**Background**
We supply prosthetic clinics from a catalogue and need a running foot for children. It is a passive spring foot with a replaceable sole. It fits under the child's existing leg and replaces a walking foot for sport. Clinics fit it and set its alignment; the child or a parent changes the sole. We expect to sell 1,000 a year.

**Goals**
- Carry a runner of up to 55 kg, with running loads of three times body weight (1,620 N).
- Pass a single 2,200 N proof load, upright on a flat plate, without damage.
- Survive a stumble of 3,500 N on flat ground without breaking.
- Return energy at each step, with a spring rate of 25 to 40 kN/m. Where rate and strength conflict, strength comes first.
- Roll over the ground smoothly, from the leg leaning 25° back to 20° forward.
- Let an adult change the sole by hand, without tools, with no pull above 60 N on any fastening.

**Constraints**
- Height from ground to the top of the leg connection: at most 235 mm. Length: at most 185 mm. Width: at most 75 mm.
- Mass: at most 400 g with the sole.
- The leg ends in a child's receiver for a 22 mm pylon. It rests on a dome of 20 mm sphere radius, 31 mm across. Four set screws grip a square pyramid, 12 mm across flats at the top, whose faces flare upward at 14°. The receiver must be able to tilt 7° each way.
- Use is outdoors, in rain, sweat, grit and occasional salt water. Water must not stay trapped against the spring.
- The leg connection must not work loose between inspections.

**Design reasoning**

Positions are in mm from the bolt axis (x forward) and the ground (z up).

**What the runner does to the foot**

1. **Three load cases.** Running gives 3 × 55 × 9.81 = 1,619 N. Upright, this acts at the tread's lowest point, 25 mm ahead of the bolt. Leaning forward loads the lower blade hardest. Landing 25° back loads the leg connection hardest.

**Finding room for a spring**

2. **A C-shaped leaf.** A flat leaf using most of the length, 160 mm from ankle to toe, 50 wide and strained to 0.4%, would be 8.3 mm thick and give only 2 × 0.004 × 160² / (3 × 8.3) = 8.2 mm, about half of what I expect from a C. A coil on a slide would put 1,619 × sin 20° = 554 N sideways on its guide, in grit. The C runs from a flat top arm through a bend of 54 mm inside radius, down a straight shank, into a sweep of 115 mm radius. It bends without a joint and fits the height.

3. **Carbon and epoxy.** A spring steel bend for 3,500 N on the 123 mm lever needs √(6 × 430,000 / (51 × 1,200)) = 6.5 mm. Its 130 mm of arc would weigh about 340 g, nearly the whole allowance. Carbon tape along the blade, with twill near the faces and on the bias, has 113 GPa in bending and breaks at 1.1% strain. The parts list books the blade under the hot-cured thermosets, as bakelite, but the ply schedule defines it. Bakelite itself, at about 8 GPa, would be strained 5% and break under a child.

4. **Thickness follows the moment.**
   - Back of the C, 7.6 mm: 6 × 1,619 × 123 / (113,000 × 51.2 × 7.6²) = 0.36%.
   - Foot of the shank, 6.2 mm, leaning about 13° forward, as the toe cap's nose meets the ground, lever 101 mm: 6 × 1,619 × 101 / (112,000 × 53.5 × 6.2²) = 0.43%. This is the worst place, and puts breakage near 1,619 × 1.1 / 0.43 = 4,100 N.
   - The tip is 3.2 mm, and the top arm 11 mm to house the adapter.

5. **Strength before softness.** The rate is estimated at 100 kN/m. Rate goes with thickness cubed and strength with thickness squared, so 40 kN/m would leave 0.4^(2/3) = 54% of the strength, about 2,200 N. That is far short of the 3,500 N stumble. I keep the stiff blade, and ask the buyer whether 100 kN/m will do.

**Keeping the leg connection tight**

6. **Metal through the laminate.** If the bolt squeezed laminate alone, the resin would creep and the preload fade. A 316 stainless sleeve in the top arm carries the pull from washer to seat. It is 0.05 mm shorter than the arm, so the washer first nips the laminate and then lands on steel. With a 2 mm wall its top rim would bear about 222 MPa at only 25 N m, above the 205 or so at which annealed 316 yields, and would settle. The wall is therefore 3.2 mm, and under the tightest bolt the rim bears 27,500 / 144 = 191 MPa. The seat's aluminium yields later, at about 240.

7. **One M8 bolt, class 10.9.** At 32 N m it pulls about 32 / (0.18 × 0.008) = 22 kN. With the dome flat on its seat, this keeps the rim shut up to 22,000 × (15.5² + 7.75²) / (4 × 15.5) = 107 N m. In a landing 25° back the ground force passes 52 mm from the dome's base, or 84 N m on a rigid foot. The blade's bending should lower that to about 74. The pull scatters by about a quarter, so the loosest bolt holds 0.75 × 107 = 80 N m. That is only 8% above an estimate, and below the rigid foot's 84, so it isn't shown that the rim stays shut. The blade's bending and the joint's settling must be worked out before release, and the scatter cut if they leave too little. At 25 N m the loosest bolt would hold only 62. The tightest bolt pulls 1.25 × 22 = 27.5 kN, under its proof load of 30 kN. A zinc-flake coating keeps rust off the bolt; the factor of 0.18 is to be checked on coated bolts with threadlocker.

8. **A spigot for the thread.** The pyramid's neck is only 9.6 mm wide, too slim for an M8 thread. A tapped spigot therefore reaches down through the seat into the sleeve, and the bolt enters it by 10.5 mm. Its ring bears 22,000 / 70.5 = 312 MPa, with a 1.5 mm root radius. The seat's 1.5 mm chamfer clears that radius, 12.5 / 2 + 1.5 = 7.75 against 12.4 / 2 + 1.5 = 7.7 mm from the axis, so the dome sits flat. At five times body weight a landing brings 5/3 × 74 = 123 N m, and the tightest bolt keeps the rim shut to 1.25 × 107 = 134. The root then bears little more than the bolt's pull, 1.25 × 312 = 390 MPa, or 780 if its radius doubles the stress. Stainless 420 at 32 HRC may yield at 740, so the pyramid is of 17-4 PH stainless, aged to yield at 1,000 MPa. A 3,500 N stumble that lands 25° back could bring up to 3,500 / 1,619 × 74 = 160 N m and open the rim, which bends the root; that stress has still to be worked out.

9. **Two dowels for direction.** One clocks the pyramid on the seat, the other the seat on the arm. The first stops 0.1 mm short of the seat's underside, so that it can't stand on the sleeve's rim. The arm's dowel sits ahead of the bolt, out of the spring. Play allows about 0.6° of twist, which the tube clamp takes up.

**A sole that comes off by hand**

10. **Pocket, clips and strap.** Screws would put holes in the spring, and a cemented sole can't be changed at home. The blade's tip sits in a rubber toe cap, which stops the sole sliding back. Six nylon clips hold the sole up against the blade. A rubber strap hooks over a cleat on the shank and stops the sole sliding forward. The fork is moulded 12 mm shorter than it sits; I estimate 30 N of pull when fitted and 45 N to hook it, but about 100 N to draw the blade's tip out of the cap. The pocket must be eased until trials show under 60 N and a safe hold.

11. **Grip and drainage under the blade.** A TPU sheet stands 0.3 mm above the carrier's ledges, so the blade rests on it and not on the nylon. Seventeen cross grooves lead water to the sheet's edges. The rails and the foam outside them would hold it there, so three notches on each side, 3 mm wide, let it out between the clips. The front pair begins 5 mm ahead of the blade's lowest point, where the curve has risen by 5² / (2 × 119) = 0.1 mm. The notches' floors lie 0.3 + 0.5 = 0.8 mm under the blade, so standing water ends about 0.7 mm under it. The windows under the clips still hold some drops, lower down.

12. **A round tread.** The tread has a radius of 127 mm, from 48.5° behind its lowest point to 12° ahead. From about 13° forward the foot turns over the toe cap's nose, which is rounded to only 7 mm. The cap must carry the tread's curve on to 20°, where it meets the ground at x = 25 + 127 × sin 20° = 68 mm. The blade now ends at 60 and must grow with it, or the rubber will fold; the longer toe loads the blade's front more, so the blade's plies and the cap have to be worked out together. A groove keeps the seam off the ground.

**Making 1,000 a year**

- Blade: prepreg laid by hand on a mandrel, closed by cauls, cured 120 minutes at 130 °C and 6 bar, then drilled. Plies end one by one to give the taper.
- Seat: milled from 6061-T6 and black anodised, its holes plugged.
- Sleeve and washer: turned. The washer is of 17-4 PH and aged like the pyramid.
- Pyramid: turned, its flanks milled, then aged at 552 °C. Its fits carry 0.1 mm of play, so they need no grinding afterwards.
- Clip carrier (PA6), interface sheet (TPU) and cleat (ASA): injection moulded. A window under each clip lets the mould form its underside without slides.
- Outsole, toe cap and strap (natural rubber) and grip button (EPDM): compression moulded.
- Midsole: foam pressed in a shut mould.
- Bought: M8 × 18 bolt, zinc-flake coated, and two 3 × 8 dowels.

There are no motors, bearings, cables or hoses.

**Putting it together**

1. Bond the cleat to the shank in a jig.
2. Bond the sleeve and one dowel into the top arm.
3. Press the other dowel into the seat, bed the seat in epoxy, and set the pyramid on it.
4. Fit washer and bolt from below with threadlocker; tighten to 32 N m while the epoxy is wet.
5. Separately, build the sole: cement to the midsole the carrier with its sheet, the toe cap, the outsole, and the strap with its grip button.
6. Slide the sole along the blade's curve until the blade's tip sits in the toe pocket, then pull the tab and hook the fork.
7. Proof load at 2,200 N and recheck the bolt.

For a new sole, only step 6 is repeated.

**Verdict against the brief**

Three changes I call for are not in the model below yet: the longer, rounder toe with its longer blade, the eased toe pocket, and the sealing of the adapter's joints and bolt head. All three hold up its release.

| Target | Verdict |
|---|---|
| 1,620 N running | Blade met by calculation, 0.43% against 1.1%; adapter and fatigue life to be tested |
| 2,200 N proof | To be tested on every foot; 0.49% at the back of the C |
| 3,500 N stumble | To be tested; blade about 4,100 N by hand; adapter not shown until the bending at its spigot's root is worked out |
| 25 to 40 kN/m | Missed: about 100; open until the buyer answers |
| Roll-over, 25° back to 20° forward | Missed from about 13° forward, where the foot turns on the toe cap's much tighter nose; smooth on the round tread, to be tested |
| Sole change under 60 N | Missed by estimate: 45 N for the strap, but about 100 N to draw the tip out of the toe cap |
| 235 × 185 × 75 mm | Met: 210 × 167 × 68, which leaves 18 mm for the longer toe |
| 400 g | Not shown: 355 to 395 g by estimate as drawn; the longer toe may take it past 400 g; to be worked out with that toe, and weighed |
| Receiver, 7° tilt | Interface sizes met: dome of 20 mm sphere radius, 31 mm across; pyramid 12 mm across flats, flaring at 14°; tilt to be tested |
| Weather and drainage | Standing water drains to about 0.7 mm under the blade by calculation; what film and grit stay is to be tested; salt water not shown until the adapter is sealed and proved in salt spray |
| Connection stays tight | Not shown: the loosest bolt holds 80 N m, against about 74 by estimate and 84 on a rigid foot; bending and settling to be worked out, then tested |

These weak spots are still to be cured:
- A stone under the sole stops the tread rolling back and shortening the lever. The blade may then break near 3,600 N, and earlier with the stone under the toe. A child could fall. The brief sets the stumble on flat ground, and more plies would cost mass and softness, so for now the instructions warn against running on stony ground. I ask the buyer whether a warning is enough; if not, the shank and sweep need those plies.
- Nothing stops the blade's travel in an overload. A blade must be tested to failure, and crack without parting.
- Salt water can still attack the adapter, so it is rinsed afterwards and inspected. Rinsing gets forgotten; pyramid and washer are therefore of 17-4 PH, which pits far less than 420, but the bolt rusts where its coating is scratched. The seat's aluminium, bare in its holes, corrodes where it touches stainless steel in salt water. These joints and the bolt's head must be sealed, and proved in salt spray.

design.py (build123d, millimetres) builds the pieces and their assembly, and ends with product, the parts list, where each made piece names the folder of its shop programs. Its other words: bodies: what moves as one, the first standing still; joins: how the copies of a body hold; flexible: thin and springy; rocks: how it rocks; order: each copy with the way it comes from, and how far; show: about six seconds of the product at work; stands: false if it is held, hung or bolted down; mounted: what a wall, door or bench holds; part_of: the larger machine; limbs: a latch, tab or flap that bends as part of its piece; carries: the load of its use; yearly: how many are made in a year; spec: the ratings, loads, sizes and flows of such a product; turn: leaves its place by turning; tools: tool points with their payload.

FILE: design.py
"""Child's running foot: a C-shaped laminate spring with a pyramid adapter and a slip-on sole.

x runs forward from the bolt, y across, z up from the ground. Angles round the foot's curves count from
straight down, positive toward the toe.
"""
import functools
import math

from build123d import *


# Blade
BLADE_TOP = 191
ARM_T = 11
BACK_T = 7.6
SOLE_T = 3.9  # at the sweep's lowest point
TAPER = 3  # the underside's centre lies this far behind the sweep's: 6.2 thick at the foot of the shank, 3.2 at the tip
BEND_R = 54
BEND = (-40, BLADE_TOP - ARM_T - BEND_R)
BLEND_R = 80  # outside, where the short plies of the top arm run out
SWEEP = (34, 132)
SWEEP_R = 115
TOP_W = 49
SOLE_W = 55
BLADE_EDGE = 0.8
TIP_CORNER = 19
SLEEVE_HOLE = 19

# Laminate: carbon/epoxy prepreg, the same from both faces inward. 0 is unidirectional tape along the blade (131 GPa, 1448 MPa);
# 90 is twill laid square to it (60 GPa), and 45 twill on the bias (15 GPa). In bending the stack has 113 GPa
PLY_T = 0.2
FULL_PLIES = (90, 0, 0, 0, 0, 0, 0, 45)  # unbroken from the top arm's end to the tip
SPRING_PLIES = (0, 0, 0, 0, 0, 0, 45, 0, 0, 0, 0)  # round the C; they end one by one along the shank and the sole
ARM_PLIES = (45, 90, 0)  # repeated in the core of the top arm, ending one by one in the bend
CURE_C, CURE_BAR, CURE_MINUTES = 130, 6, 120

# Adapter: four-sided pyramid and dome for a child's receiver (22 mm pylon), which tilts on it by 7 degrees each way
PYRAMID_H = 14
PYRAMID_FLATS = 12
PYRAMID_SLOPE = 14
PYRAMID_D = 15.4
PYRAMID_EDGE = 1
PYRAMID_HRC = 35  # aged at 552 C to yield at 1000 MPa, so that thread and neck stay tough
NECK_R = 2.5
DOME_R = 20
DOME_D = 31
DOME_RIM = 0.5
BORE_D = 12.5  # in the seat and the sleeve
BOLT_HOLE = 8.4  # ISO 273 fine
AGED_PLAY = 0.1  # at the pyramid's spigot and dowel hole, which stay as aged
SPIGOT_D = BORE_D - AGED_PLAY  # pilots the seat and the sleeve
SPIGOT_L, SPIGOT_ROOM = 11.5, 0.5
SPIGOT_ROOT = 1.5
SLEEVE_D = SLEEVE_HOLE - 0.1  # leaves a bond line
SLEEVE_SQUEEZE = 0.05  # the sleeve is this much shorter than the top arm is thick
SLEEVE_EDGE = 0.3
LEAD_IN = 0.5
DRILL_POINT, CARBIDE_POINT = 118, 140
THREAD_D, THREAD_PITCH, THREAD_EDGE = 8, 1.25, 0.3
THREAD_L, TAP_LEAD = 15, 2.5 * THREAD_PITCH  # to the tap's tip; 11.9 are full thread, and the bolt enters 10.5
TAP_DRILL, TAP_DRILL_L = 6.8, 17
SEAT_D, SEAT_T = 48, 5
SEAT_EDGE = 0.3
LIP_R, LIP_T = 3, 0.4  # the seat's lip toward the bend
MARK_ANGLES, MARK_DEPTH, MARK_R = (-45, 0, 45), 1.3, 23.6
DOWEL_D, DOWEL_L = 3, 8
DOWEL_X, ARM_DOWEL_X = 10, 17  # one clocks the pyramid on the seat, the other the seat on the top arm
DOWEL_SUNK = 0.1  # the first stops this far short of the seat's underside, clear of the sleeve's rim
DOWEL_UP = DOWEL_L - SEAT_T + DOWEL_SUNK  # each stands this far into its upper hole
DOWEL_SLIP, DOWEL_ROOM = 3.05, 0.2
CLOCK_HOLE = DOWEL_D + AGED_PLAY  # under the dome
WASHER_D, WASHER_T, WASHER_EDGE = 22, 3, 0.4
BOLT_FLATS, BOLT_HEAD, BOLT_EDGE, BOLT_POINT = 13, 5.3, 1, 0.6
BOLT_CROWN, BOLT_TURN = 38, 15
BOLT_L = 18

# Clip carrier and interface sheet
SHEET_W, SHEET_T = 50, 1.3
SHEET_PROUD = 0.3  # above the carrier's ledges, so that the blade bears on the sheet alone
SHEET_PLAY = 0.4
DRAIN_R, DRAIN_DEPTH, DRAINS = 1, 0.4, 17  # grooves across the sheet let water out from under the blade
OUTLETS, OUTLET_W, OUTLET_DROP = (-32.3, -13.5, 3), 3, 0.5  # and notches between the clips, this far below the ledges, through rails and foam
WALL = 1.6
ROOT_R = 0.4  # in the carrier's inside corners
CLIP_ROOT_R = 0.8  # where a clip's ends meet the rail
RAIL_PLAY = 0.2
RAIL_IN = SOLE_W / 2 + RAIL_PLAY
RAIL_PROUD = 1  # above the blade's face
RAIL_SET = 0.35  # the rail stands back between the clips
WINDOW_MORE, WINDOW_DROP = 0.5, 3.5
CARRIER_FROM, CARRIER_TO = -49, 4.5
DRAFT = 1
SHUT_OFF = 3
CLIP_ROWS, CLIP_PITCH, CLIP_SPAN = 3, 19.5, 10.5
CLIP_H = 7.6
CLIP_R = 5.5
CLIP_BITE = 0.5  # the gap is this much less than the blade: 3 to 4 N a clip, at 0.3% of strain
CLIP_KNEE = 2.2
CLIP_LIP, CLIP_RISE, CLIP_CORNER = 6, 12, 1.5

# Midsole and outsole
TREAD_R = 127
TREAD = (25, TREAD_R)
TREAD_FROM, TREAD_TO = -48.5, 12
OUTSOLE_W = 65
WEB_T, LUG_H = 1.6, 2.4
LUG_PITCH, LUG_GAP, LUG_ROWS = 8, 2.6, 6
LUG_TAPER = 14
SIPE_R = 0.8  # across the middle of each edge block
BLOCK_W, BLOCK_INSET = 13, 0.1
STUD_D, STUD_STEP, STUD_ROWS = 10.5, 12.5, 14
HEEL_X, HEEL_T = -66.5, 2
HEEL_LAND = 3  # the foam's wedge ends blunt
MIDSOLE_W, MIDSOLE_TOP_W, MIDSOLE_LOW_W = 66.5, 62, 63
BULGE_DROP = 7.5

# Toe cap, in a frame on its underside that rises with the toe
CAP_AT, CAP_RISE = 4, 9.5
CAP_L, CAP_W, CAP_H = 32, 66.5, 20
CAP_CORNER, CAP_TOP_EDGE, CAP_LOW_EDGE = 23, 3, 7
CAP_WALL = 3
CAP_FLOOR = 5  # behind the tread's end the floor runs on as a tongue, lapped between outsole and midsole
CAP_POCKET_R = 8  # the pocket follows the round nose, and so keeps the wall behind the notches
CAP_PEAK, CAP_PEAK_W, CAP_PEAK_T, CAP_PEAK_LEAD = 8, 50, 5, 12  # the roof reaches further back in the middle, and covers 19 of the blade's tip
CAP_MOUTH = 18  # from the cap's root to its rear edge at the top
CAP_MOUTH_R = 13
CAP_LUG_W, CAP_LUG_H, CAP_LUG_T = 8.5, 8, 1
CAP_LUGS = ((0, 13.6), (-5.8, 8.6), (5.8, 8.6), (0, 3.6))
CAP_GROOVE_W, CAP_GROOVE_T = 2.5, 1.2
CAP_NOTCH_Y, CAP_NOTCH_W, CAP_NOTCH_H = 15, 10, 4.5

# Cleat and strap; u runs up the straight shank from its lower end
CLEAT_FROM, CLEAT_L, CLEAT_W, CLEAT_H = 5, 35.5, 25, 6
CLEAT_NOSE_R, CLEAT_HEEL_R = 5, 5
CLEAT_SIDE_R, CLEAT_END_R = 50, 40
CLEAT_RIDGE, CLEAT_FACET_R = 23, 14  # a round facet ends in a ridge, from which the face falls to the nose
CLEAT_FACET_TILT, CLEAT_FALL, CLEAT_RIDGE_R = 6, 14, 2
CLEAT_EDGE = 0.8
CLEAT_WAIST_R = 9  # so that the nose overhangs the strap
CLEAT_RIM, CLEAT_HOLLOW = 3, 2
STRAP_T = 2.5
STRAP_STRETCH = 12  # the fork is moulded this much shorter than it sits, and pulls the toe cap home with 30 N
STRAP_BITE = 1  # hooked, the fork's edge is squashed this far by the cleat's waist
STRAP_SHOULDER = 7
FORK_TOP, FORK_NECK, FORK_LOW = 42, 11, 15
WING_IN, WING_T = 32.5, 1.5
WING_DROP = 1.5  # a wing's front edge starts this far under the blade's face,
WING_EDGE = ((-44, 1.7), (-39.5, 5), (-36.5, 12))  # passes these angles and depths,
WING_TO = -32  # and meets the outsole here
TAB_RISE, TAB_L, TAB_W, TAB_T = 20, 20.5, 14, 3
TAB_ROOT, TAB_EDGE, TAB_BLEND = 39.5, 1, 4
GRIP_L, GRIP_W, GRIP_T, GRIP_SUNK = 14.5, 9.5, 1.6, 1
GRIP_STEP = 1.5
NUB_R, NUB_H, NUB_PITCH, NUB_ROWS = 1, 0.4, 2.4, (4, 5, 4)

# Use
RUNNER_KG = 55  # the stiffest category; running loads are three times body weight
PEAK_N = round(3 * RUNNER_KG * 9.81)
PROOF_N = 2200  # every foot is loaded once with this, upright on a flat plate on rollers
LANDING, TOE_OFF = -25, 20  # the roll-over, from the tread's rear to the toe cap's nose
FLEX = 10  # degrees that the top arm closes on the sole at the running load, with the leg upright
LEAN, FLEX_LEANING = 20, 13  # and with the leg leaning forward
FLEX_MOST = 28  # in an overload, a little past twice the proof load


def tan(degrees):
    return math.tan(math.radians(degrees))


def on(centre, radius, angle):
    """The point (x, z) of a curve at that angle."""
    return centre[0] + radius * math.sin(math.radians(angle)), centre[1] - radius * math.cos(math.radians(angle))


def arc(centre, radius, start, end):
    return CenterArc(centre, radius, start - 90, end - start)


def shank_angle(bend_r, sweep, sweep_r):
    """Where the straight shank touches the bend and the sweep."""
    dx, dz = sweep[0] - BEND[0], sweep[1] - BEND[1]
    return math.degrees(math.atan2(dz, dx) - math.asin((sweep_r - bend_r) / math.hypot(dx, dz)))


def facing(centre, radius, angle):
    """A plane that touches a curve: x toward the toe, z toward the curve's centre."""
    x, z = on(centre, radius, angle)
    return Plane((x, 0, z), (math.cos(math.radians(angle)), 0, math.sin(math.radians(angle))), (centre[0] - x, 0, centre[1] - z))


def across(angle, centre=SWEEP):
    """A section plane through a curve's axis: x across the foot, y the radius."""
    return Plane((centre[0], 0, centre[1]), (0, 1, 0), -facing(centre, 1, angle).x_dir)


def axis_of(centre):
    return Axis((centre[0], 0, centre[1]), (0, -1, 0))


FAR = 300
ARM_UNDER = BLADE_TOP - ARM_T
BACK_R = BEND_R + BACK_T
UNDER, UNDER_R = (SWEEP[0] - TAPER, SWEEP[1]), SWEEP_R + SOLE_T
SHANK_IN, SHANK_OUT = shank_angle(BEND_R, SWEEP, SWEEP_R), shank_angle(BACK_R, UNDER, UNDER_R)
SHANK_T = SOLE_T - TAPER * math.sin(math.radians(SHANK_IN))
BLEND_ANGLE = -180 + math.degrees(math.acos((BLEND_R - BEND_R - ARM_T) / (BLEND_R - BACK_R)))
BLEND = on(BEND, BACK_R - BLEND_R, BLEND_ANGLE)
SWEEP_AXIS, UNDER_AXIS = axis_of(SWEEP), axis_of(UNDER)
LEDGE_R = UNDER_R + SHEET_PROUD
FLOOR_R = UNDER_R + SHEET_T
PLATE_R = FLOOR_R + WALL
RAIL_OUT = RAIL_IN + WALL
SILL_R = SWEEP_R + WINDOW_DROP
SHEET_FROM = CARRIER_FROM + 1
BED_R = TREAD_R - LUG_H - WEB_T
CLIP_ANGLES = [CARRIER_FROM + CLIP_SPAN / 2 + row * CLIP_PITCH for row in range(CLIP_ROWS)]
SOLE_PULL = CLIP_ANGLES[1]  # the sole's layers leave their moulds, and are stacked, square to the middle clips
SOLE_UP = list(facing(SWEEP, 1, SOLE_PULL).z_dir)
CAP = Plane(facing(TREAD, TREAD_R, CAP_AT).origin, facing(TREAD, 1, CAP_RISE).x_dir, facing(TREAD, 1, CAP_RISE).z_dir)
CAP_FRONT = Plane(CAP.origin + CAP.x_dir * CAP_L, (0, 1, 0), CAP.x_dir)
CAP_SEAM = CAP.to_local_coords(facing(TREAD, TREAD_R, TREAD_TO).origin).X
SHANK = Plane(facing(SWEEP, SWEEP_R, SHANK_IN).location * Rot(0, 0, 180))
WING_TOP = (HEEL_X - SHANK.origin.X) / SHANK.x_dir.X
TAB = SHANK.location * Pos(TAB_ROOT, 0, 0) * Rot(0, -TAB_RISE, 0) * Pos(TAB_L / 2, 0, 0)
FLEX_AT = on(BEND, BEND_R + BACK_T / 2, -70)  # level with the middle of the blade's bending
SEAT_TOP = BLADE_TOP + SEAT_T
DOWEL_DOWN = DOWEL_L - DOWEL_UP
SLEEVE_L = ARM_T - SLEEVE_SQUEEZE
SLEEVE_DEEP = SPIGOT_L - SEAT_T + SPIGOT_ROOM
DOME_Z = DOME_RIM - math.sqrt(DOME_R**2 - DOME_D**2 / 4)  # the sphere's centre, from the seat's top
NECK_Z = DOME_Z + math.sqrt(DOME_R**2 - PYRAMID_D**2 / 4) + NECK_R
NECK_X = PYRAMID_FLATS / 2 - (PYRAMID_H - NECK_Z) * tan(PYRAMID_SLOPE) + NECK_R / math.cos(math.radians(PYRAMID_SLOPE))


# ---------------------------------------------------------------- blade

def blade_side():
    """The laminate seen from the side, running on past its trimmed tip."""
    with BuildSketch(Plane.XZ) as side:
        with BuildLine():
            Polyline((BEND[0], ARM_UNDER), (TOP_W, ARM_UNDER), (TOP_W, BLADE_TOP), (BLEND[0], BLADE_TOP))
            arc(BLEND, BLEND_R, -180, BLEND_ANGLE)
            arc(BEND, BACK_R, BLEND_ANGLE, SHANK_OUT)
            Line(on(BEND, BACK_R, SHANK_OUT), on(UNDER, UNDER_R, SHANK_OUT))
            under = arc(UNDER, UNDER_R, SHANK_OUT, 2 * CAP_RISE)
            sweep = arc(SWEEP, SWEEP_R, SHANK_IN, 2 * CAP_RISE)
            Line(under @ 1, sweep @ 1)
            Line(on(SWEEP, SWEEP_R, SHANK_IN), on(BEND, BEND_R, SHANK_IN))
            arc(BEND, BEND_R, -180, SHANK_IN)
        make_face()
    return side.sketch


def toe_plan(plane, length, width, corner):
    """The toe from above, rounded in front and open far to the rear."""
    with BuildSketch(plane) as plan:
        with Locations((length, 0)):
            Rectangle(FAR, width, align=(Align.MAX, Align.CENTER))
        fillet(plan.vertices().group_by(Axis.X)[-1], corner)
    return plan.sketch


@functools.cache
def blade_blank():
    """The cured laminate before it is drilled."""
    flare = (SOLE_W - TOP_W) / 2 / (BLADE_TOP - SWEEP[1] + UNDER_R)

    def edge(z):
        return TOP_W / 2 + (BLADE_TOP - z) * flare, z

    with BuildPart() as blade:
        extrude(blade_side(), SOLE_W, both=True)
        with BuildSketch(Plane.YZ):  # it widens evenly from the top arm down to the sole
            with BuildLine():
                Polyline((0, 0), edge(0), edge(FAR), (0, FAR))
                mirror(about=Plane.YZ)
            make_face()
        extrude(amount=FAR, both=True, mode=Mode.INTERSECT)
        with BuildSketch(Plane.YZ):  # round end of the top arm
            Polygon(edge(BLADE_TOP + 1), edge(ARM_UNDER - 1), (2 * TOP_W, ARM_UNDER - 1), (2 * TOP_W, BLADE_TOP + 1), align=None)
        revolve(axis=Axis((0, 0, 0), (0, 0, -1)), revolution_arc=180, mode=Mode.SUBTRACT)
        split(bisect_by=CAP_FRONT.offset(-CAP_WALL), keep=Keep.BOTTOM)
        fillet(blade.faces().filter_by(CAP_FRONT)[0].edges().sort_by(SortBy.LENGTH)[:2], TIP_CORNER)
        skins = [face for face in blade.faces() if abs(face.normal_at().Y) < 0.001 and face.bounding_box().size.Y > TOP_W - 1]
        skins = [face for face in skins if face.geom_type != GeomType.CONE]
        fillet([rim for face in skins for rim in face.edges() if sum(rim in other.edges() for other in skins) == 1], BLADE_EDGE)
    return blade.part


def make_blade():
    # 55 plies at the bolt, 38 round the back, 31 at the foot of the shank and 16 at the tip; they break at 1.1% of strain.
    # The plies are drawn as one solid
    with BuildPart() as blade:
        add(blade_blank())
        with Locations((0, 0, BLADE_TOP)):  # for the sleeve
            CounterSinkHole(SLEEVE_HOLE / 2, SLEEVE_HOLE / 2 + LEAD_IN, ARM_T, counter_sink_angle=90)
        with BuildSketch(Plane.XZ.shift_origin((ARM_DOWEL_X, 0, BLADE_TOP))):  # dowel hole, ahead of the bolt and so out of the spring
            deep = DOWEL_DOWN
            Polygon((0, 0), (0, -deep - DOWEL_SLIP / 2 / tan(DRILL_POINT / 2)), (DOWEL_SLIP / 2, -deep), (DOWEL_SLIP / 2, 0), align=None)
        revolve(axis=Axis((ARM_DOWEL_X, 0, 0), (0, 0, 1)), mode=Mode.SUBTRACT)
    return blade.part


# ---------------------------------------------------------------- adapter

def make_pyramid():
    # The bolt draws the dome down on the seat with 22 kN, which keeps it shut against a landing's moment.
    # The receiver takes that moment as a couple between the dome and its set screws, which spares the neck
    with BuildPart() as pyramid:
        with BuildSketch(Plane.XZ) as half:
            with BuildLine():
                neck = (PYRAMID_D / 2, NECK_Z - NECK_R)
                Polyline(neck, (PYRAMID_D / 2, PYRAMID_H), (0, PYRAMID_H),
                         (0, TAP_DRILL_L - SPIGOT_L + TAP_DRILL / 2 / tan(CARBIDE_POINT / 2)), (TAP_DRILL / 2, TAP_DRILL_L - SPIGOT_L),
                         (TAP_DRILL / 2, THREAD_L - SPIGOT_L), (THREAD_D / 2, THREAD_L - SPIGOT_L),
                         (THREAD_D / 2, THREAD_EDGE - SPIGOT_L), (THREAD_D / 2 + THREAD_EDGE, -SPIGOT_L),
                         (SPIGOT_D / 2 - LEAD_IN, -SPIGOT_L), (SPIGOT_D / 2, LEAD_IN - SPIGOT_L), (SPIGOT_D / 2, 0),
                         (DOME_D / 2, 0), (DOME_D / 2, DOME_RIM))
                RadiusArc(neck, (DOME_D / 2, DOME_RIM), DOME_R)
            make_face()
            fillet(half.vertices().group_by(Axis.Y)[-1].sort_by(Axis.X)[-1], PYRAMID_EDGE)
            fillet(half.vertices().sort_by_distance((SPIGOT_D / 2, 0, 0))[0], SPIGOT_ROOT)
        revolve(axis=Axis.Z)
        for turn in range(0, 360, 90):  # four flanks for the receiver's set screws
            with BuildSketch(Plane.XZ.rotated((0, 0, turn))):
                with Locations(Location((NECK_X, NECK_Z), 90 - PYRAMID_SLOPE) * Pos(PYRAMID_H / 2, 0)):
                    SlotCenterToCenter(PYRAMID_H, 2 * NECK_R)
            extrude(amount=PYRAMID_D, both=True, mode=Mode.SUBTRACT)
        with Locations((DOWEL_X, 0, 0)):
            Cylinder(CLOCK_HOLE / 2, DOWEL_UP + DOWEL_ROOM, align=(Align.CENTER, Align.CENTER, Align.MIN), mode=Mode.SUBTRACT)
    return pyramid.part


def make_seat():
    radius = SEAT_D / 2
    with BuildPart() as seat:
        with BuildSketch(Plane.XZ):
            with BuildLine():
                Polyline((radius, LIP_T + LIP_R), (radius, SEAT_T - SEAT_EDGE), (radius - SEAT_EDGE, SEAT_T),
                         (BORE_D / 2 + SPIGOT_ROOT, SEAT_T), (BORE_D / 2, SEAT_T - SPIGOT_ROOT), (BORE_D / 2, 0),
                         (radius + LIP_R, 0), (radius + LIP_R, LIP_T))
                RadiusArc((radius + LIP_R, LIP_T), (radius, LIP_T + LIP_R), LIP_R)
            make_face()
        revolve(axis=Axis.Z)
        with BuildSketch():  # the lip stays within the blade's outline
            with Locations((-radius, 0)):
                SlotCenterToCenter(SEAT_D, SEAT_D)
        extrude(amount=SEAT_T, mode=Mode.INTERSECT)
        with Locations((DOWEL_X, 0, SEAT_T)):  # reamed H7
            CounterSinkHole(DOWEL_D / 2, DOWEL_D / 2 + SEAT_EDGE, counter_sink_angle=90)
        with Locations((ARM_DOWEL_X, 0, 0)):
            Cylinder(DOWEL_SLIP / 2, DOWEL_UP + DOWEL_ROOM, align=(Align.CENTER, Align.CENTER, Align.MIN), mode=Mode.SUBTRACT)
        with Locations(*[Rot(0, 0, angle) * Pos(MARK_R, 0, SEAT_T) for angle in MARK_ANGLES]):  # sighting marks for toe-out
            Cone(0, MARK_DEPTH, MARK_DEPTH, align=(Align.CENTER, Align.CENTER, Align.MAX), mode=Mode.SUBTRACT)
    return seat.part


def make_sleeve():
    # Bonded into the top arm. The bolt's pull runs through metal only, from the washer through the sleeve to seat and dome (191 MPa at most),
    # so it stays when the resin creeps
    with BuildPart() as sleeve:
        Cylinder(SLEEVE_D / 2, SLEEVE_L, align=(Align.CENTER, Align.CENTER, Align.MAX))
        chamfer(sleeve.edges().sort_by(Axis.Z)[0], SLEEVE_EDGE)
        CounterSinkHole(BORE_D / 2, BORE_D / 2 + SLEEVE_EDGE, SLEEVE_DEEP, counter_sink_angle=90)
        Hole(BOLT_HOLE / 2)
    return sleeve.part


def make_washer():
    # Hardened. It squeezes the bare laminate round the sleeve by 0.05 (40 MPa), and then seats on the sleeve
    with BuildPart() as washer:
        with BuildSketch():
            Circle(WASHER_D / 2)
        extrude(amount=WASHER_T)
        chamfer(washer.edges().sort_by(Axis.Z)[0], WASHER_EDGE)
        with Locations(Plane.XY.reverse()):
            CounterSinkHole(BOLT_HOLE / 2, BOLT_HOLE / 2 + WASHER_EDGE, counter_sink_angle=90)  # clears the bolt's fillet
    return washer.part


def make_bolt():
    # Class 10.9, zinc-flake coated, tightened to 32 N m with threadlocker while the seat's epoxy is wet
    corner = BOLT_FLATS / 2 + BOLT_EDGE / tan(BOLT_CROWN)
    with BuildPart() as bolt:
        with BuildSketch():
            RegularPolygon(BOLT_FLATS / 2, 6, major_radius=False)
        extrude(amount=BOLT_HEAD)
        with BuildSketch(Plane.XZ):
            Polygon((0, 0), (BOLT_FLATS / 2, 0), (corner, BOLT_EDGE), (corner, BOLT_HEAD - BOLT_EDGE),
                    (BOLT_FLATS / 2, BOLT_HEAD), (0, BOLT_HEAD), align=None)
        revolve(axis=Axis.Z, mode=Mode.INTERSECT)
        Cylinder(THREAD_D / 2, BOLT_L, align=(Align.CENTER, Align.CENTER, Align.MAX))
        chamfer(bolt.edges().sort_by(Axis.Z)[0], BOLT_POINT)
    return bolt.part


def make_dowel():
    with BuildPart() as dowel:
        Cylinder(DOWEL_D / 2, DOWEL_L, align=(Align.CENTER, Align.CENTER, Align.MIN))
        chamfer(dowel.edges().filter_by(GeomType.CIRCLE), DOWEL_D / 10)
    return dowel.part


# ---------------------------------------------------------------- clip carrier

ARCH = (RAIL_OUT - CLIP_R, SWEEP_R - CLIP_H + CLIP_R)
KNEE_R = SWEEP_R + CLIP_BITE - CLIP_KNEE
KNEE = (ARCH[0] - math.sqrt((CLIP_R - WALL + CLIP_KNEE) ** 2 - (KNEE_R - ARCH[1]) ** 2), KNEE_R)
KNEE_ANGLE = math.degrees(math.atan2(KNEE[1] - ARCH[1], ARCH[0] - KNEE[0]))


def clip_face(skin):
    """One face of a clip from its leg over the arch and the knee to the lip's tip: skin 0 is the underside, WALL the back."""
    arch = CenterArc(ARCH, CLIP_R - WALL + skin, 0, -180 - KNEE_ANGLE)
    knee = CenterArc(KNEE, CLIP_KNEE - skin, -KNEE_ANGLE, KNEE_ANGLE + 90 + CLIP_RISE)
    lip = PolarLine(knee @ 1, CLIP_LIP, direction=knee % 1)
    return arch @ 0, lip @ 1


def flared(y, radius):
    """The foot of a clip's leg, which spreads toward the plate by the draft."""
    return y + (radius - ARCH[1]) * tan(DRAFT), radius


def window_edge(tip, radius):
    """The inner edge of the window under a lip."""
    return tip.X - (radius - tip.Y) * tan(SHUT_OFF)


def clip_ends(angle, more=0):
    """From the side, what lies between a clip's ends; an end that would hang over leans with the mould's pull."""
    pull = facing(SWEEP, 1, SOLE_PULL)
    corners = []
    for way in (-1, 1):
        end = angle + way * CLIP_SPAN / 2
        root = facing(SWEEP, SWEEP_R, end).origin + pull.x_dir * way * more
        lean = way * SHUT_OFF if more else way * max(way * (end - SOLE_PULL), SHUT_OFF)
        up = facing(SWEEP, 1, SOLE_PULL + lean).z_dir
        corners += [root + up * 2 * CLIP_H * way * side for side in (-1, 1)]
    with BuildSketch(Plane.XZ) as ends:
        Polygon(*[(corner.X, corner.Z) for corner in corners], align=None)
    return ends.sketch


def carrier_side():
    """From the side, what lies between the carrier's ends and above its underside."""
    with BuildSketch(Plane.XZ) as side:
        Polygon(SWEEP, on(SWEEP, FAR, CARRIER_FROM), on(SWEEP, FAR, CARRIER_TO), align=None)
        with Locations(UNDER):
            Circle(PLATE_R, mode=Mode.INTERSECT)
    return side.sketch


def outlets():
    """From the side, the notches that let water out between the clips; they widen along the mould's pull."""
    radius = LEDGE_R + OUTLET_DROP
    half = math.degrees(OUTLET_W / 2 / radius)
    with BuildSketch(Plane.XZ) as notches:
        for angle in OUTLETS:
            rear, front = on(UNDER, radius, angle - half), on(UNDER, radius, angle + half)
            Polygon(rear, front, on(front, -CAP_H, SOLE_PULL - DRAFT), on(rear, -CAP_H, SOLE_PULL + DRAFT), align=None)
    return notches.sketch


def make_carrier():
    # One nylon moulding: a plate that follows the blade's underside, and two rails and six clips that follow its inner face
    start, span = CARRIER_FROM - CLIP_SPAN, CARRIER_TO - CARRIER_FROM + 2 * CLIP_SPAN
    top, wall, deep = SWEEP_R - RAIL_PROUD, RAIL_IN + RAIL_SET, PLATE_R + TAPER
    with BuildSketch(across(start)) as section:  # clips and rails, on a solid base
        with BuildLine():
            (inner, low), (outer, high) = clip_face(0), clip_face(WALL)
            Line(low, high)
            Polyline(inner, flared(inner.X, SILL_R), (0, SILL_R))
            Polyline(outer, flared(outer.X, deep), (0, deep))
            mirror(about=Plane.YZ)
        make_face()
    with BuildPart() as trough:  # the base is hollowed down to the plate and its two ledges
        with BuildSketch(across(start, UNDER)):
            with BuildLine():
                bed, ledge = SHEET_W / 2 + SHEET_PLAY, RAIL_IN - ROOT_R
                Polyline((0, FLOOR_R), (bed, FLOOR_R), (bed, LEDGE_R), (ledge, LEDGE_R), (ledge, SWEEP_R + 1), (0, SWEEP_R + 1))
                mirror(about=Plane.YZ)
            floor = make_face()
            fillet(floor.vertices().group_by(Axis.Y)[-1].filter_by(lambda corner: corner.X), ROOT_R)
        revolve(axis=UNDER_AXIS, revolution_arc=span)
    with BuildPart() as gaps:  # between the clips only the rails stand
        with BuildSketch(across(start, UNDER)) as gap:
            with BuildLine():
                Polyline((0, LEDGE_R), (wall - (LEDGE_R - top) * tan(DRAFT), LEDGE_R), (wall + TAPER * tan(DRAFT), top - TAPER), (0, top - TAPER))
                mirror(about=Plane.YZ)
            make_face()
            fillet(gap.vertices().group_by(Axis.Y)[-1].filter_by(lambda corner: corner.X), ROOT_R)
        revolve(axis=UNDER_AXIS, revolution_arc=span)
        with BuildSketch(across(start)):
            with Locations((0, top)):
                Rectangle(2 * SOLE_W, CLIP_H, align=(Align.CENTER, Align.MAX))
        revolve(axis=SWEEP_AXIS, revolution_arc=span)
        for angle in CLIP_ANGLES:
            extrude(clip_ends(angle), FAR, both=True, mode=Mode.SUBTRACT)
    with BuildPart() as windows:  # the mould reaches each clip through a window
        with BuildSketch(across(start)):
            with Locations((wall, SILL_R - RAIL_SET)):
                Rectangle(wall - window_edge(low, SILL_R), deep - SWEEP_R, align=(Align.MAX, Align.MIN))
            mirror(about=Plane.YZ)
        revolve(axis=SWEEP_AXIS, revolution_arc=span)
        extrude(Sketch() + [clip_ends(angle, WINDOW_MORE) for angle in CLIP_ANGLES], FAR, both=True, mode=Mode.INTERSECT)
    with BuildPart() as carrier:
        revolve(section.sketch, SWEEP_AXIS, span)
        extrude(carrier_side(), SOLE_W, both=True, mode=Mode.INTERSECT)
        for room in (trough, gaps, windows):
            add(room.part, mode=Mode.SUBTRACT)
        steps = carrier.edges().filter_by(Axis.Y).filter_by(lambda edge: math.isclose(math.dist((edge.center().X, edge.center().Z), SWEEP), top))
        fillet(steps.sort_by(Axis.X)[:-2], CLIP_ROOT_R)
        tips = carrier.edges().filter_by(lambda edge: edge.length < 2 * WALL and math.isclose(abs(edge.center().Y), (low.X + high.X) / 2, abs_tol=0.01))
        fillet(tips, CLIP_CORNER)
        extrude(outlets(), SOLE_W, both=True, mode=Mode.SUBTRACT)
    return carrier.part


def make_sheet():
    # Grips the blade's underside, which is left matt and unlacquered there
    pitch = (CARRIER_TO - SHEET_FROM) / (DRAINS + 1)
    with BuildPart() as sheet:
        with BuildSketch(across(SHEET_FROM, UNDER)):
            with Locations((0, UNDER_R)):
                Rectangle(SHEET_W, SHEET_T, align=(Align.CENTER, Align.MIN))
        revolve(axis=UNDER_AXIS, revolution_arc=CARRIER_TO - SHEET_FROM)
        with BuildSketch(Plane.XZ):
            with Locations(UNDER), PolarLocations(UNDER_R + DRAIN_DEPTH - DRAIN_R, DRAINS, SHEET_FROM + pitch - 90, DRAINS * pitch):
                Circle(DRAIN_R)
        extrude(amount=SHEET_W, both=True, mode=Mode.SUBTRACT)
    return sheet.part


# ---------------------------------------------------------------- toe cap

CAP_SIDE = Plane(CAP.origin, CAP.x_dir, (0, -1, 0))


def cap_mouth():
    """From the side, all that lies ahead of the toe cap's rear edge."""
    with BuildSketch(CAP_SIDE) as mouth:
        Polygon((0, -CAP_H), (2 * CAP_L, -CAP_H), (2 * CAP_L, 2 * CAP_H), (CAP_MOUTH, 2 * CAP_H), (CAP_MOUTH, CAP_FLOOR), (0, CAP_FLOOR), align=None)
        fillet(mouth.vertices().sort_by_distance((CAP_MOUTH, CAP_FLOOR, 0))[0], CAP_MOUTH_R)
    return mouth.sketch


def cap_rebate():
    """From the side, the room under the cap's tongue for the outsole's front end."""
    with BuildSketch(Plane.XZ) as rebate:
        Polygon(TREAD, on(TREAD, FAR, TREAD_FROM), on(TREAD, FAR, TREAD_TO), align=None)
        with Locations(TREAD):
            Circle(BED_R, mode=Mode.SUBTRACT)
    return rebate.sketch


@functools.cache
def cap_pocket():
    """The room for the blade's tip and the midsole's nose."""
    with BuildPart() as pocket:
        extrude(toe_plan(CAP.offset(CAP_FLOOR), CAP_L - CAP_WALL, 2 * RAIL_IN, TIP_CORNER), CAP_H)
        with BuildSketch(CAP_SIDE) as side:
            with Locations((CAP_L - CAP_WALL, CAP_FLOOR)):
                Rectangle(2 * CAP_L, CAP_H, align=(Align.MAX, Align.MIN))
            fillet(side.vertices().group_by(Axis.X)[-1].sort_by(Axis.Y)[0], CAP_POCKET_R)
        extrude(amount=CAP_W, both=True, mode=Mode.INTERSECT)
        with BuildSketch(Plane.XZ):
            with Locations(SWEEP):
                Circle(SWEEP_R)
        extrude(amount=CAP_W, both=True, mode=Mode.SUBTRACT)
    return pocket.part


def cap_body(grow):
    """The toe's round outside, or a skin that much further out."""
    with BuildPart() as body:
        extrude(toe_plan(CAP.offset(-grow), CAP_L + grow, CAP_W + 2 * grow, CAP_CORNER + grow), CAP_H + 2 * grow)
        for end, radius in ((-1, CAP_TOP_EDGE), (0, CAP_LOW_EDGE)):
            rim = body.faces().filter_by(CAP).sort_by(Axis(CAP.origin, CAP.z_dir))[end].edges()
            fillet(rim.sort_by(Axis.X)[1:], radius + grow)
    return body.part


def make_toe_cap():
    with BuildPart() as lugs:  # four lugs run up the front
        with BuildSketch(CAP_FRONT):
            w, h = CAP_LUG_W / 2, CAP_LUG_H / 2
            with Locations(*CAP_LUGS):
                Polygon((w, 0), (w / 4, h), (-w / 4, h), (-w, 0), (-w / 4, -h), (w / 4, -h), align=None)
            with Locations((0, CAP_GROOVE_T)):
                Rectangle(CAP_W, CAP_H, align=(Align.CENTER, Align.MAX), mode=Mode.SUBTRACT)
        extrude(amount=CAP_LOW_EDGE, both=True)
        add(cap_body(CAP_LUG_T), mode=Mode.INTERSECT)
    with BuildPart() as grooves:  # one across the tread, which keeps the seam off the ground, and two that run out at the front
        with BuildSketch(CAP_FRONT):
            with GridLocations(2 * CAP_NOTCH_Y, 1, 2, 1):
                Rectangle(CAP_NOTCH_W, 2 * CAP_NOTCH_H)
        extrude(amount=CAP_SEAM - CAP_L)
        with BuildSketch(CAP):
            with Locations((CAP_SEAM, 0)):
                Rectangle(CAP_GROOVE_W, 2 * CAP_W)
        extrude(amount=LUG_H, both=True)
        add(cap_body(-CAP_GROOVE_T), mode=Mode.SUBTRACT)
    with BuildPart() as ahead:  # all that lies ahead of the rear edge and the roof's peak
        with BuildSketch(CAP):
            radius = (CAP_PEAK_W**2 / 4 + CAP_PEAK**2) / (2 * CAP_PEAK)
            with Locations((CAP_MOUTH - CAP_PEAK + radius, 0)):
                Circle(radius)
        extrude(amount=CAP_H + CAP_PEAK_T)
        # The peak's underside slopes, and leads the blade's tip in
        split(bisect_by=Plane(CAP.location * Pos(CAP_MOUTH, 0, CAP_H - CAP_PEAK_T) * Rot(0, CAP_PEAK_LEAD, 0)))
        extrude(cap_mouth(), CAP_W, both=True)
    with BuildPart() as cap:
        add(cap_body(0))
        add(ahead.part, mode=Mode.INTERSECT)
        add(lugs.part)
        add(grooves.part, mode=Mode.SUBTRACT)
        extrude(cap_rebate(), CAP_W, both=True, mode=Mode.SUBTRACT)
        add(cap_pocket(), mode=Mode.SUBTRACT)
    return cap.part


# ---------------------------------------------------------------- midsole and outsole

def heel_top(x):
    """The blade's underside at x, behind the sweep."""
    root = on(UNDER, UNDER_R, SHANK_OUT)
    return x, root[1] + (x - root[0]) * tan(SHANK_OUT)


def heel_foot(x, radius=BED_R):
    return x, TREAD[1] - math.sqrt(radius**2 - (x - TREAD[0]) ** 2)


def wing_side():
    """From the side, a wing of the strap and all that lies on the blade above it."""
    def shank(u, height):
        point = SHANK.from_local_coords((u, 0, height))
        return point.X, point.Z

    with BuildSketch(Plane.XZ) as side:
        with BuildLine():
            start, low = on(SWEEP, SWEEP_R + WING_DROP, SHANK_IN), on(TREAD, BED_R, WING_TO)
            Polyline(heel_foot(HEEL_X), shank(WING_TOP, 0), shank(2 * FORK_TOP, 0), shank(2 * FORK_TOP, CAP_H), shank(0, CAP_H), start)
            Spline(start, *[on(SWEEP, SWEEP_R + depth, angle) for angle, depth in WING_EDGE], low)
            RadiusArc(low, heel_foot(HEEL_X), BED_R)
        make_face()
    return side.sketch


def make_midsole():
    start, end = CARRIER_FROM - CLIP_SPAN, 2 * CAP_RISE
    bulge, deep = SWEEP_R + BULGE_DROP, SWEEP_R + 3 * BULGE_DROP
    with BuildPart() as ahead:
        extrude(cap_mouth(), CAP_W, both=True)
        add(cap_pocket(), mode=Mode.SUBTRACT)
    with BuildPart() as midsole:
        with BuildSketch(across(start)):
            with BuildLine():
                TangentArc((MIDSOLE_W / 2, bulge), (MIDSOLE_TOP_W / 2, SWEEP_R), tangent=(0, -1))
                TangentArc((MIDSOLE_W / 2, bulge), (MIDSOLE_LOW_W / 2, deep), tangent=(0, 1))
                Line((MIDSOLE_LOW_W / 2, deep), (0, deep))
                Line((MIDSOLE_TOP_W / 2, SWEEP_R), (0, SWEEP_R))
                mirror(about=Plane.YZ)
            make_face()
        revolve(axis=SWEEP_AXIS, revolution_arc=end - start)
        with BuildSketch(across(start, UNDER)):  # channel for the blade
            with Locations((0, UNDER_R)):
                Trapezoid(2 * (RAIL_IN + BULGE_DROP * tan(DRAFT)), BULGE_DROP, 90 - DRAFT, align=(Align.CENTER, Align.MAX))
        revolve(axis=UNDER_AXIS, revolution_arc=end - start, mode=Mode.SUBTRACT)
        with BuildSketch(Plane.XZ):  # bed for the outsole, and the heel's wedge
            with Locations(TREAD):
                Circle(BED_R)
            x = HEEL_X + HEEL_T
            land = heel_top(x + HEEL_LAND)
            Polygon((x, 0), (x, land[1]), land, on(UNDER, UNDER_R, SHANK_OUT), on(SWEEP, SWEEP_R, CARRIER_FROM), SWEEP, (-FAR, FAR), (-FAR, 0),
                    align=None, mode=Mode.SUBTRACT)
        extrude(amount=CAP_W, both=True, mode=Mode.INTERSECT)
        with BuildSketch(Plane.XZ):  # seat for the carrier
            with BuildLine():
                rear, front = ((corner.X, corner.Z) for corner in carrier_side().vertices().sort_by(Axis.Z)[1::-1])
                RadiusArc(front, rear, PLATE_R)
                Polyline(front, on(front, -CAP_H, SOLE_PULL - DRAFT), on(rear, -CAP_H, SOLE_PULL + DRAFT), rear)
            make_face()
        extrude(amount=flared(RAIL_OUT, PLATE_R)[0], both=True, mode=Mode.SUBTRACT)
        for side in (-1, 1):  # flats for the strap's wings
            extrude(wing_side().moved(Pos(0, side * WING_IN, 0)), CAP_W, dir=(0, side, 0), mode=Mode.SUBTRACT)
        add(ahead.part, mode=Mode.SUBTRACT)
        extrude(outlets(), CAP_W, both=True, mode=Mode.SUBTRACT)
    return midsole.part


def make_outsole():
    web = BED_R + WEB_T
    root = BED_R + WEB_T / 2
    heel = TREAD_TO - LUG_ROWS * LUG_PITCH
    with BuildPart() as outsole:
        with BuildSketch(Plane.XZ):  # web
            with BuildLine():
                arc(TREAD, BED_R, TREAD_FROM, TREAD_TO)
                arc(TREAD, web, TREAD_FROM, TREAD_TO)
                for angle in (TREAD_FROM, TREAD_TO):
                    Line(on(TREAD, BED_R, angle), on(TREAD, web, angle))
            make_face()
        extrude(amount=OUTSOLE_W / 2, both=True)
        with BuildSketch(Plane.XZ):  # heel wall
            inner = HEEL_X + HEEL_T
            Polygon(heel_foot(HEEL_X, BED_R + 1), heel_foot(inner, BED_R + 1), heel_top(inner), heel_top(HEEL_X), align=None)
        extrude(amount=WING_IN, both=True)
        blocks = [(heel + (row + 0.5) * LUG_PITCH, LUG_PITCH) for row in range(LUG_ROWS)] + [((TREAD_FROM + heel) / 2, heel - TREAD_FROM)]
        for angle, span in blocks:  # blocks along both edges
            with BuildSketch(facing(TREAD, root, angle).reverse()):
                with GridLocations(1, OUTSOLE_W - BLOCK_W - 2 * BLOCK_INSET, 1, 2):
                    Rectangle(math.radians(span) * root - LUG_GAP, BLOCK_W)
            extrude(amount=LUG_H + WEB_T, taper=LUG_TAPER)
        with BuildSketch(Plane.XZ):  # sipes
            with Locations(*[on(TREAD, TREAD_R, angle) for angle, span in blocks]):
                Circle(SIPE_R)
        extrude(amount=OUTSOLE_W, both=True, mode=Mode.SUBTRACT)
        for row in range(1, STUD_ROWS + 1):  # a honeycomb of studs between them
            with BuildSketch(facing(TREAD, root, TREAD_TO - row * LUG_PITCH / 2).reverse()):
                with GridLocations(1, STUD_STEP, 1, 2 + row % 2):
                    RegularPolygon(STUD_D / 2, 6)
            extrude(amount=LUG_H + WEB_T, taper=LUG_TAPER)
        with BuildSketch(Plane.XZ):
            with Locations(TREAD):
                Circle(TREAD_R)
        extrude(amount=OUTSOLE_W, both=True, mode=Mode.INTERSECT)
        extrude(toe_plan(CAP, CAP_L - CAP_WALL, CAP_W, CAP_CORNER), FAR, both=True, mode=Mode.INTERSECT)  # its front corners stay under the toe cap
    return outsole.part


# ---------------------------------------------------------------- cleat and strap

def cleat_plan(plane, nose_r):
    """The shield's outline, three arcs with round corners; a blunter nose gives its waist."""
    with BuildSketch(plane) as plan:
        with BuildLine():
            nose, left, right = (CLEAT_FROM + CLEAT_L, 0), (CLEAT_FROM, CLEAT_W / 2), (CLEAT_FROM, -CLEAT_W / 2)
            RadiusArc(left, nose, CLEAT_SIDE_R)
            RadiusArc(nose, right, CLEAT_SIDE_R)
            RadiusArc(right, left, CLEAT_END_R)
        make_face()
        fillet(plan.vertices().sort_by_distance(nose + (0,))[0], nose_r)
        for corner in (left, right):
            fillet(plan.vertices().sort_by_distance(corner + (0,))[0], CLEAT_HEEL_R)
    return plan.sketch


def make_cleat():
    # Bonded to the shank in a jig, with elastic polyurethane; the strap's fork hooks under its nose, which overhangs by 4
    facet = Pos(CLEAT_RIDGE, 0, CLEAT_H) * Rot(0, -CLEAT_FACET_TILT, 0) * Pos(-CLEAT_FACET_R, 0, 0)
    with BuildPart() as crown:
        Cone(CLEAT_FACET_R + 2 * CLEAT_H / tan(CLEAT_FALL), CLEAT_FACET_R, 2 * CLEAT_H, rotation=(0, 0, 180), align=(Align.CENTER, Align.CENTER, Align.MAX))
        fillet(crown.edges().sort_by(Axis.Z)[-1], CLEAT_RIDGE_R)
    with BuildPart() as cleat:
        extrude(cleat_plan(Plane.XY.offset(STRAP_T), CLEAT_NOSE_R), CLEAT_H)
        add(facet * crown.part, mode=Mode.INTERSECT)
        rim = cleat.edges().filter_by(GeomType.CIRCLE, reverse=True).filter_by(GeomType.LINE, reverse=True)
        fillet(rim, CLEAT_EDGE)
        waist = cleat_plan(Plane.XY, CLEAT_WAIST_R)
        extrude(waist, STRAP_T)
        with BuildSketch():  # cored out from the bonded side
            add(waist)
            offset(amount=-CLEAT_RIM)
        extrude(amount=CLEAT_HOLLOW, mode=Mode.SUBTRACT)
        fillet(cleat.edges().filter_by_position(Axis.Z, CLEAT_HOLLOW - 0.01, CLEAT_HOLLOW + 0.01), CLEAT_EDGE)
    return cleat.part


def make_strap(short=0):
    """As it sits, hooked over the cleat; with short=STRAP_STRETCH, as it is moulded."""
    # Natural rubber of 65 Shore A. Each leg of the fork sits a quarter longer than it is moulded; 45 N on the tab hook it over the nose
    outer = WING_IN + WING_T
    eye = Location(-SHANK.x_dir * short) * TAB
    with BuildPart() as tab:
        with BuildSketch():
            Ellipse(TAB_L / 2, TAB_W / 2)
        extrude(amount=TAB_T)
        fillet(tab.edges().sort_by(Axis.Z)[-1], TAB_EDGE)
        with BuildSketch() as neck:  # blends the ring into the fork
            Ellipse(TAB_L / 2 - TAB_EDGE / 2, TAB_W / 2 - TAB_EDGE / 2)
            with Locations((-TAB_L / 2, 0)):
                Triangle(a=TAB_W + 2, B=45, C=45, rotation=-90, align=(Align.CENTER, Align.MIN))
            fillet(neck.vertices().filter_by_position(Axis.X, 1 - TAB_L / 2, 0), TAB_BLEND)
        extrude(amount=TAB_T - TAB_EDGE)
    with BuildPart() as strap:
        with BuildSketch(Plane(SHANK.origin, (0, 1, 0), -SHANK.x_dir)) as band:  # over the blade and down both sides
            with Locations((0, STRAP_T)):
                Rectangle(2 * outer, 2 * CAP_H, align=(Align.CENTER, Align.MAX))
            fillet(band.vertices().group_by(Axis.Y)[-1], STRAP_SHOULDER)
            Rectangle(2 * RAIL_IN, FAR, align=(Align.CENTER, Align.MAX), mode=Mode.SUBTRACT)
            with Locations((0, -SHANK_T)):
                Rectangle(2 * WING_IN, FAR, align=(Align.CENTER, Align.MAX), mode=Mode.SUBTRACT)
        extrude(amount=2 * FORK_TOP, both=True)
        with BuildSketch(SHANK):  # the fork
            with BuildLine():
                top, low = FORK_TOP - short, FORK_LOW - short / 2
                Polyline((top, 0), (top, FORK_NECK / 2), (WING_TOP, WING_IN), (WING_TOP, CAP_W), (-FAR, CAP_W), (-FAR, WING_IN),
                         (0, WING_IN), (low, CLEAT_W / 2), (low, 0))
                mirror(about=Plane.XZ)
            make_face()
            add(cleat_plan(Plane.XY.shift_origin((-STRAP_BITE - short, 0, 0)), CLEAT_WAIST_R), mode=Mode.SUBTRACT)
        extrude(amount=FAR, both=True, mode=Mode.INTERSECT)
        extrude(wing_side(), CAP_W, both=True, mode=Mode.INTERSECT)
        with Locations(eye):  # pull tab, with a stepped eye for the grip button
            add(tab.part)
        with BuildSketch(Plane(eye).offset(TAB_T)):
            Ellipse(GRIP_L / 2, GRIP_W / 2)
        extrude(amount=-GRIP_SUNK, mode=Mode.SUBTRACT)
        with BuildSketch(Plane(eye)):
            Ellipse(GRIP_L / 2 - GRIP_STEP, GRIP_W / 2 - GRIP_STEP)
        extrude(amount=TAB_T, mode=Mode.SUBTRACT)
    return strap.part

def make_grip():
    # A firm thumb pad in the eye of the soft tab
    with BuildPart() as grip:
        with BuildSketch():
            Ellipse(GRIP_L / 2, GRIP_W / 2)
        extrude(amount=GRIP_T)
        with BuildSketch():
            Ellipse(GRIP_L / 2 - GRIP_STEP, GRIP_W / 2 - GRIP_STEP)
        extrude(amount=GRIP_SUNK - TAB_T)
        for row, count in zip((-1, 0, 1), NUB_ROWS):  # nubs for the thumb
            with Locations((0, row * NUB_PITCH, GRIP_T + NUB_H - NUB_R)), GridLocations(NUB_PITCH, 1, count, 1):
                Sphere(NUB_R, rotation=(90, 0, 0))
        with Locations((0, 0, GRIP_SUNK - TAB_T - NUB_H + NUB_R)), GridLocations(NUB_PITCH, NUB_PITCH, NUB_ROWS[0], 2):  # and for the finger behind
            Sphere(NUB_R, rotation=(90, 0, 0))
    return grip.part


if __name__ == "__main__":
    assembly = Compound(children=[
        Location() * make_blade(),  # Blade-1
        Location((0, 0, BLADE_TOP)) * make_seat(),  # Seat-1
        Location((0, 0, BLADE_TOP)) * make_sleeve(),  # Sleeve-1
        Location((DOWEL_X, 0, SEAT_TOP - DOWEL_DOWN)) * make_dowel(),  # Dowel-1
        Location((ARM_DOWEL_X, 0, BLADE_TOP - DOWEL_DOWN)) * make_dowel(),  # Dowel-2
        Location((0, 0, SEAT_TOP)) * make_pyramid(),  # Pyramid-1
        Location((0, 0, ARM_UNDER - WASHER_T)) * make_washer(),  # Washer-1
        Location((0, 0, ARM_UNDER - WASHER_T), (180, 0, -BOLT_TURN)) * make_bolt(),  # Bolt-1
        SHANK.location * make_cleat(),  # Cleat-1
        Location() * make_outsole(),  # Outsole-1
        Location() * make_midsole(),  # Midsole-1
        Location() * make_carrier(),  # Clip carrier-1
        Location() * make_sheet(),  # Interface sheet-1
        Location() * make_toe_cap(),  # Toe cap-1
        Location() * make_strap(),  # Strap-1
        TAB * Location((0, 0, TAB_T - GRIP_SUNK)) * make_grip(),  # Grip button-1
    ])

product = {
    "name": "Child's carbon fibre running foot",
    "yearly": 1000,
    "pieces": {
        "Blade": {"folder": "blade", "material": "bakelite", "finish": "#35332f paint"},
        "Seat": {"folder": "seat", "material": "aluminium 6061-T6", "finish": "black anodised"},
        "Dowel": {"bought": f"ISO2338 {DOWEL_D}x{DOWEL_L}", "material": "stainless steel 303", "finish": "stainless steel"},
        "Sleeve": {"folder": "sleeve", "material": "stainless steel 316", "finish": "stainless steel"},
        # Aged and passivated: the bolt's whole pull passes through its spigot
        "Pyramid": {"folder": "pyramid", "material": "stainless steel 17-4 PH", "finish": "stainless steel",
                    "threads": [{"male": False, "d": THREAD_D, "pitch": THREAD_PITCH, "from": [0, 0, -SPIGOT_L], "to": [0, 0, THREAD_L - SPIGOT_L]}]},
        "Washer": {"folder": "washer", "material": "stainless steel 17-4 PH", "finish": "stainless steel"},
        "Bolt": {"bought": f"ISO4017 M{THREAD_D}x{BOLT_L} 10.9"},
        "Cleat": {"folder": "cleat", "material": "ASA", "finish": "black plastic"},
        "Outsole": {"folder": "outsole", "material": "rubber NR", "finish": "black rubber"},
        "Midsole": {"folder": "midsole", "material": "foam", "finish": "#f7c02c plastic"},
        "Clip carrier": {"folder": "clip_carrier", "material": "PA6", "finish": "#ff7030 plastic", "flexible": True},
        "Interface sheet": {"folder": "interface_sheet", "material": "TPU", "finish": "black plastic"},
        "Toe cap": {"folder": "toe_cap", "material": "rubber NR", "finish": "black rubber"},
        "Strap": {"folder": "strap", "material": "rubber NR", "finish": "black rubber"},
        "Grip button": {"folder": "grip_button", "material": "rubber EPDM", "finish": "#f2d21b rubber"},
    },
    # The foot is passive: it has no drives, boards or cables. Its two motions are the blade's bending and the roll-over on the tread;
    # the 7 degrees of alignment each way are set by the leg's receiver, on the dome.
    "bodies": {"foot": []},
    # The blade bends all along its length, and not at one root
    "limbs": [{"name": "Blade-flex", "of": "Blade-1", "box": [[-FAR, -SOLE_W, FLEX_AT[1]], [FAR, SOLE_W, FAR]],
               "at": [FLEX_AT[0], 0, FLEX_AT[1]], "axis": [0, 1, 0], "range": [0, FLEX_MOST],
               "with": ["Sleeve-1", "Seat-1", "Dowel-1", "Dowel-2", "Pyramid-1", "Washer-1", "Bolt-1"]}],
    # From about 13 degrees forward the foot leaves this curve and turns over the toe cap's tighter nose, to about 32 degrees at take-off
    "rocks": {"axis": [0, 1, 0], "centre": [TREAD[0], 0, TREAD[1]], "range": [LANDING, TOE_OFF]},
    "joins": [
        ["Bolt-1", "Pyramid-1", "glue"],  # threadlocker
        ["Sleeve-1", "Blade-1", "glue"],  # epoxy, as are the next two
        ["Dowel-2", "Blade-1", "glue"],
        ["Seat-1", "Blade-1", "glue"],
        ["Dowel-1", "Seat-1", "press"],
        ["Cleat-1", "Blade-1", "glue"],
        ["Midsole-1", "Outsole-1", "glue"],
        ["Clip carrier-1", "Midsole-1", "glue"],
        ["Interface sheet-1", "Clip carrier-1", "glue"],
        ["Toe cap-1", "Midsole-1", "glue"],
        ["Toe cap-1", "Outsole-1", "glue"],  # a lap of 17, above the tread's last row of blocks
        ["Strap-1", "Midsole-1", "glue"],
        ["Grip button-1", "Strap-1", "glue"],
        ["Clip carrier-1", "Blade-1", "clamp"],  # the clips hold the sole up against the blade; toe cap and strap hold it lengthwise
        ["Strap-1", "Cleat-1", "snap"],  # stretched and hooked by hand
    ],
    "order": [
        {"put": ["Blade-1"]},
        {"put": ["Cleat-1"], "from": list(SHANK.z_dir), "travel": 20},
        {"put": ["Sleeve-1", "Dowel-2"], "from": [0, 0, 1], "travel": 20},
        {"group": "seat", "steps": [{"put": ["Seat-1"]}, {"put": ["Dowel-1"], "from": [0, 0, 1], "travel": 20}]},
        {"put": ["@seat"], "from": [0, 0, 1], "travel": 20},
        {"put": ["Pyramid-1"], "from": [0, 0, 1], "travel": 25},
        {"put": ["Washer-1"], "from": [0, 0, -1], "travel": 10},
        {"put": ["Bolt-1"], "from": [0, 0, -1], "travel": 30},
        {"group": "sole", "steps": [
            {"put": ["Midsole-1"]},
            {"put": ["Clip carrier-1"], "from": SOLE_UP, "travel": 40},
            {"put": ["Interface sheet-1"], "turn": {"at": list(UNDER_AXIS.position), "axis": [0, 1, 0], "angle": 65}, "from": [-1, 0, 0], "travel": 10},
            {"put": ["Toe cap-1"], "from": list(CAP.x_dir), "travel": 40},
            {"put": ["Outsole-1"], "from": [-way for way in SOLE_UP], "travel": 50},
            {"group": "strap", "steps": [{"put": ["Strap-1"]}, {"put": ["Grip button-1"], "from": list(Plane(TAB).z_dir), "travel": 10}]},
            {"put": ["@strap"], "from": list(SHANK.z_dir), "travel": 40}]},
        # The sole slides on along the blade's curve, while a pull on the tab lifts the fork over the cleat
        {"put": ["@sole"], "turn": {"at": list(SWEEP_AXIS.position), "axis": [0, -1, 0], "angle": 90}, "from": [1, 0, 0], "travel": 20},
    ],
    "show": 2 * [
        {"move": {"rock": LANDING}, "seconds": 0.9},
        {"move": {"rock": -FLEX, "Blade-flex": FLEX}, "seconds": 0.6},  # mid-stance: the leg is upright, the blade sunk
        {"move": {"rock": LEAN - FLEX_LEANING, "Blade-flex": FLEX_LEANING}, "seconds": 0.3},
        {"move": {"rock": TOE_OFF, "Blade-flex": 0}, "seconds": 0.9},
    ] + [{"move": {"rock": 0}, "seconds": 0.6}],
    "stands": False,
    "mounted": ["Pyramid-1"],
    "part_of": "prosthetic leg",
    "carries": [{"on": ["Outsole-1"], "newtons": PEAK_N, "way": [0, 0, 1]}],
    "tools": [{"on": "Pyramid-1", "at": [0, 0, SEAT_TOP + PYRAMID_H], "payload_kg": RUNNER_KG}],
    "spec": {"size": [167, 68, 210], "grams": 370,  # the mass is an estimate from sizes and densities
             "loads": [{"on": "Outsole-1", "newtons": PEAK_N, "way": [0, 0, 1], "at": [TREAD[0], 0, 0]}]},
}
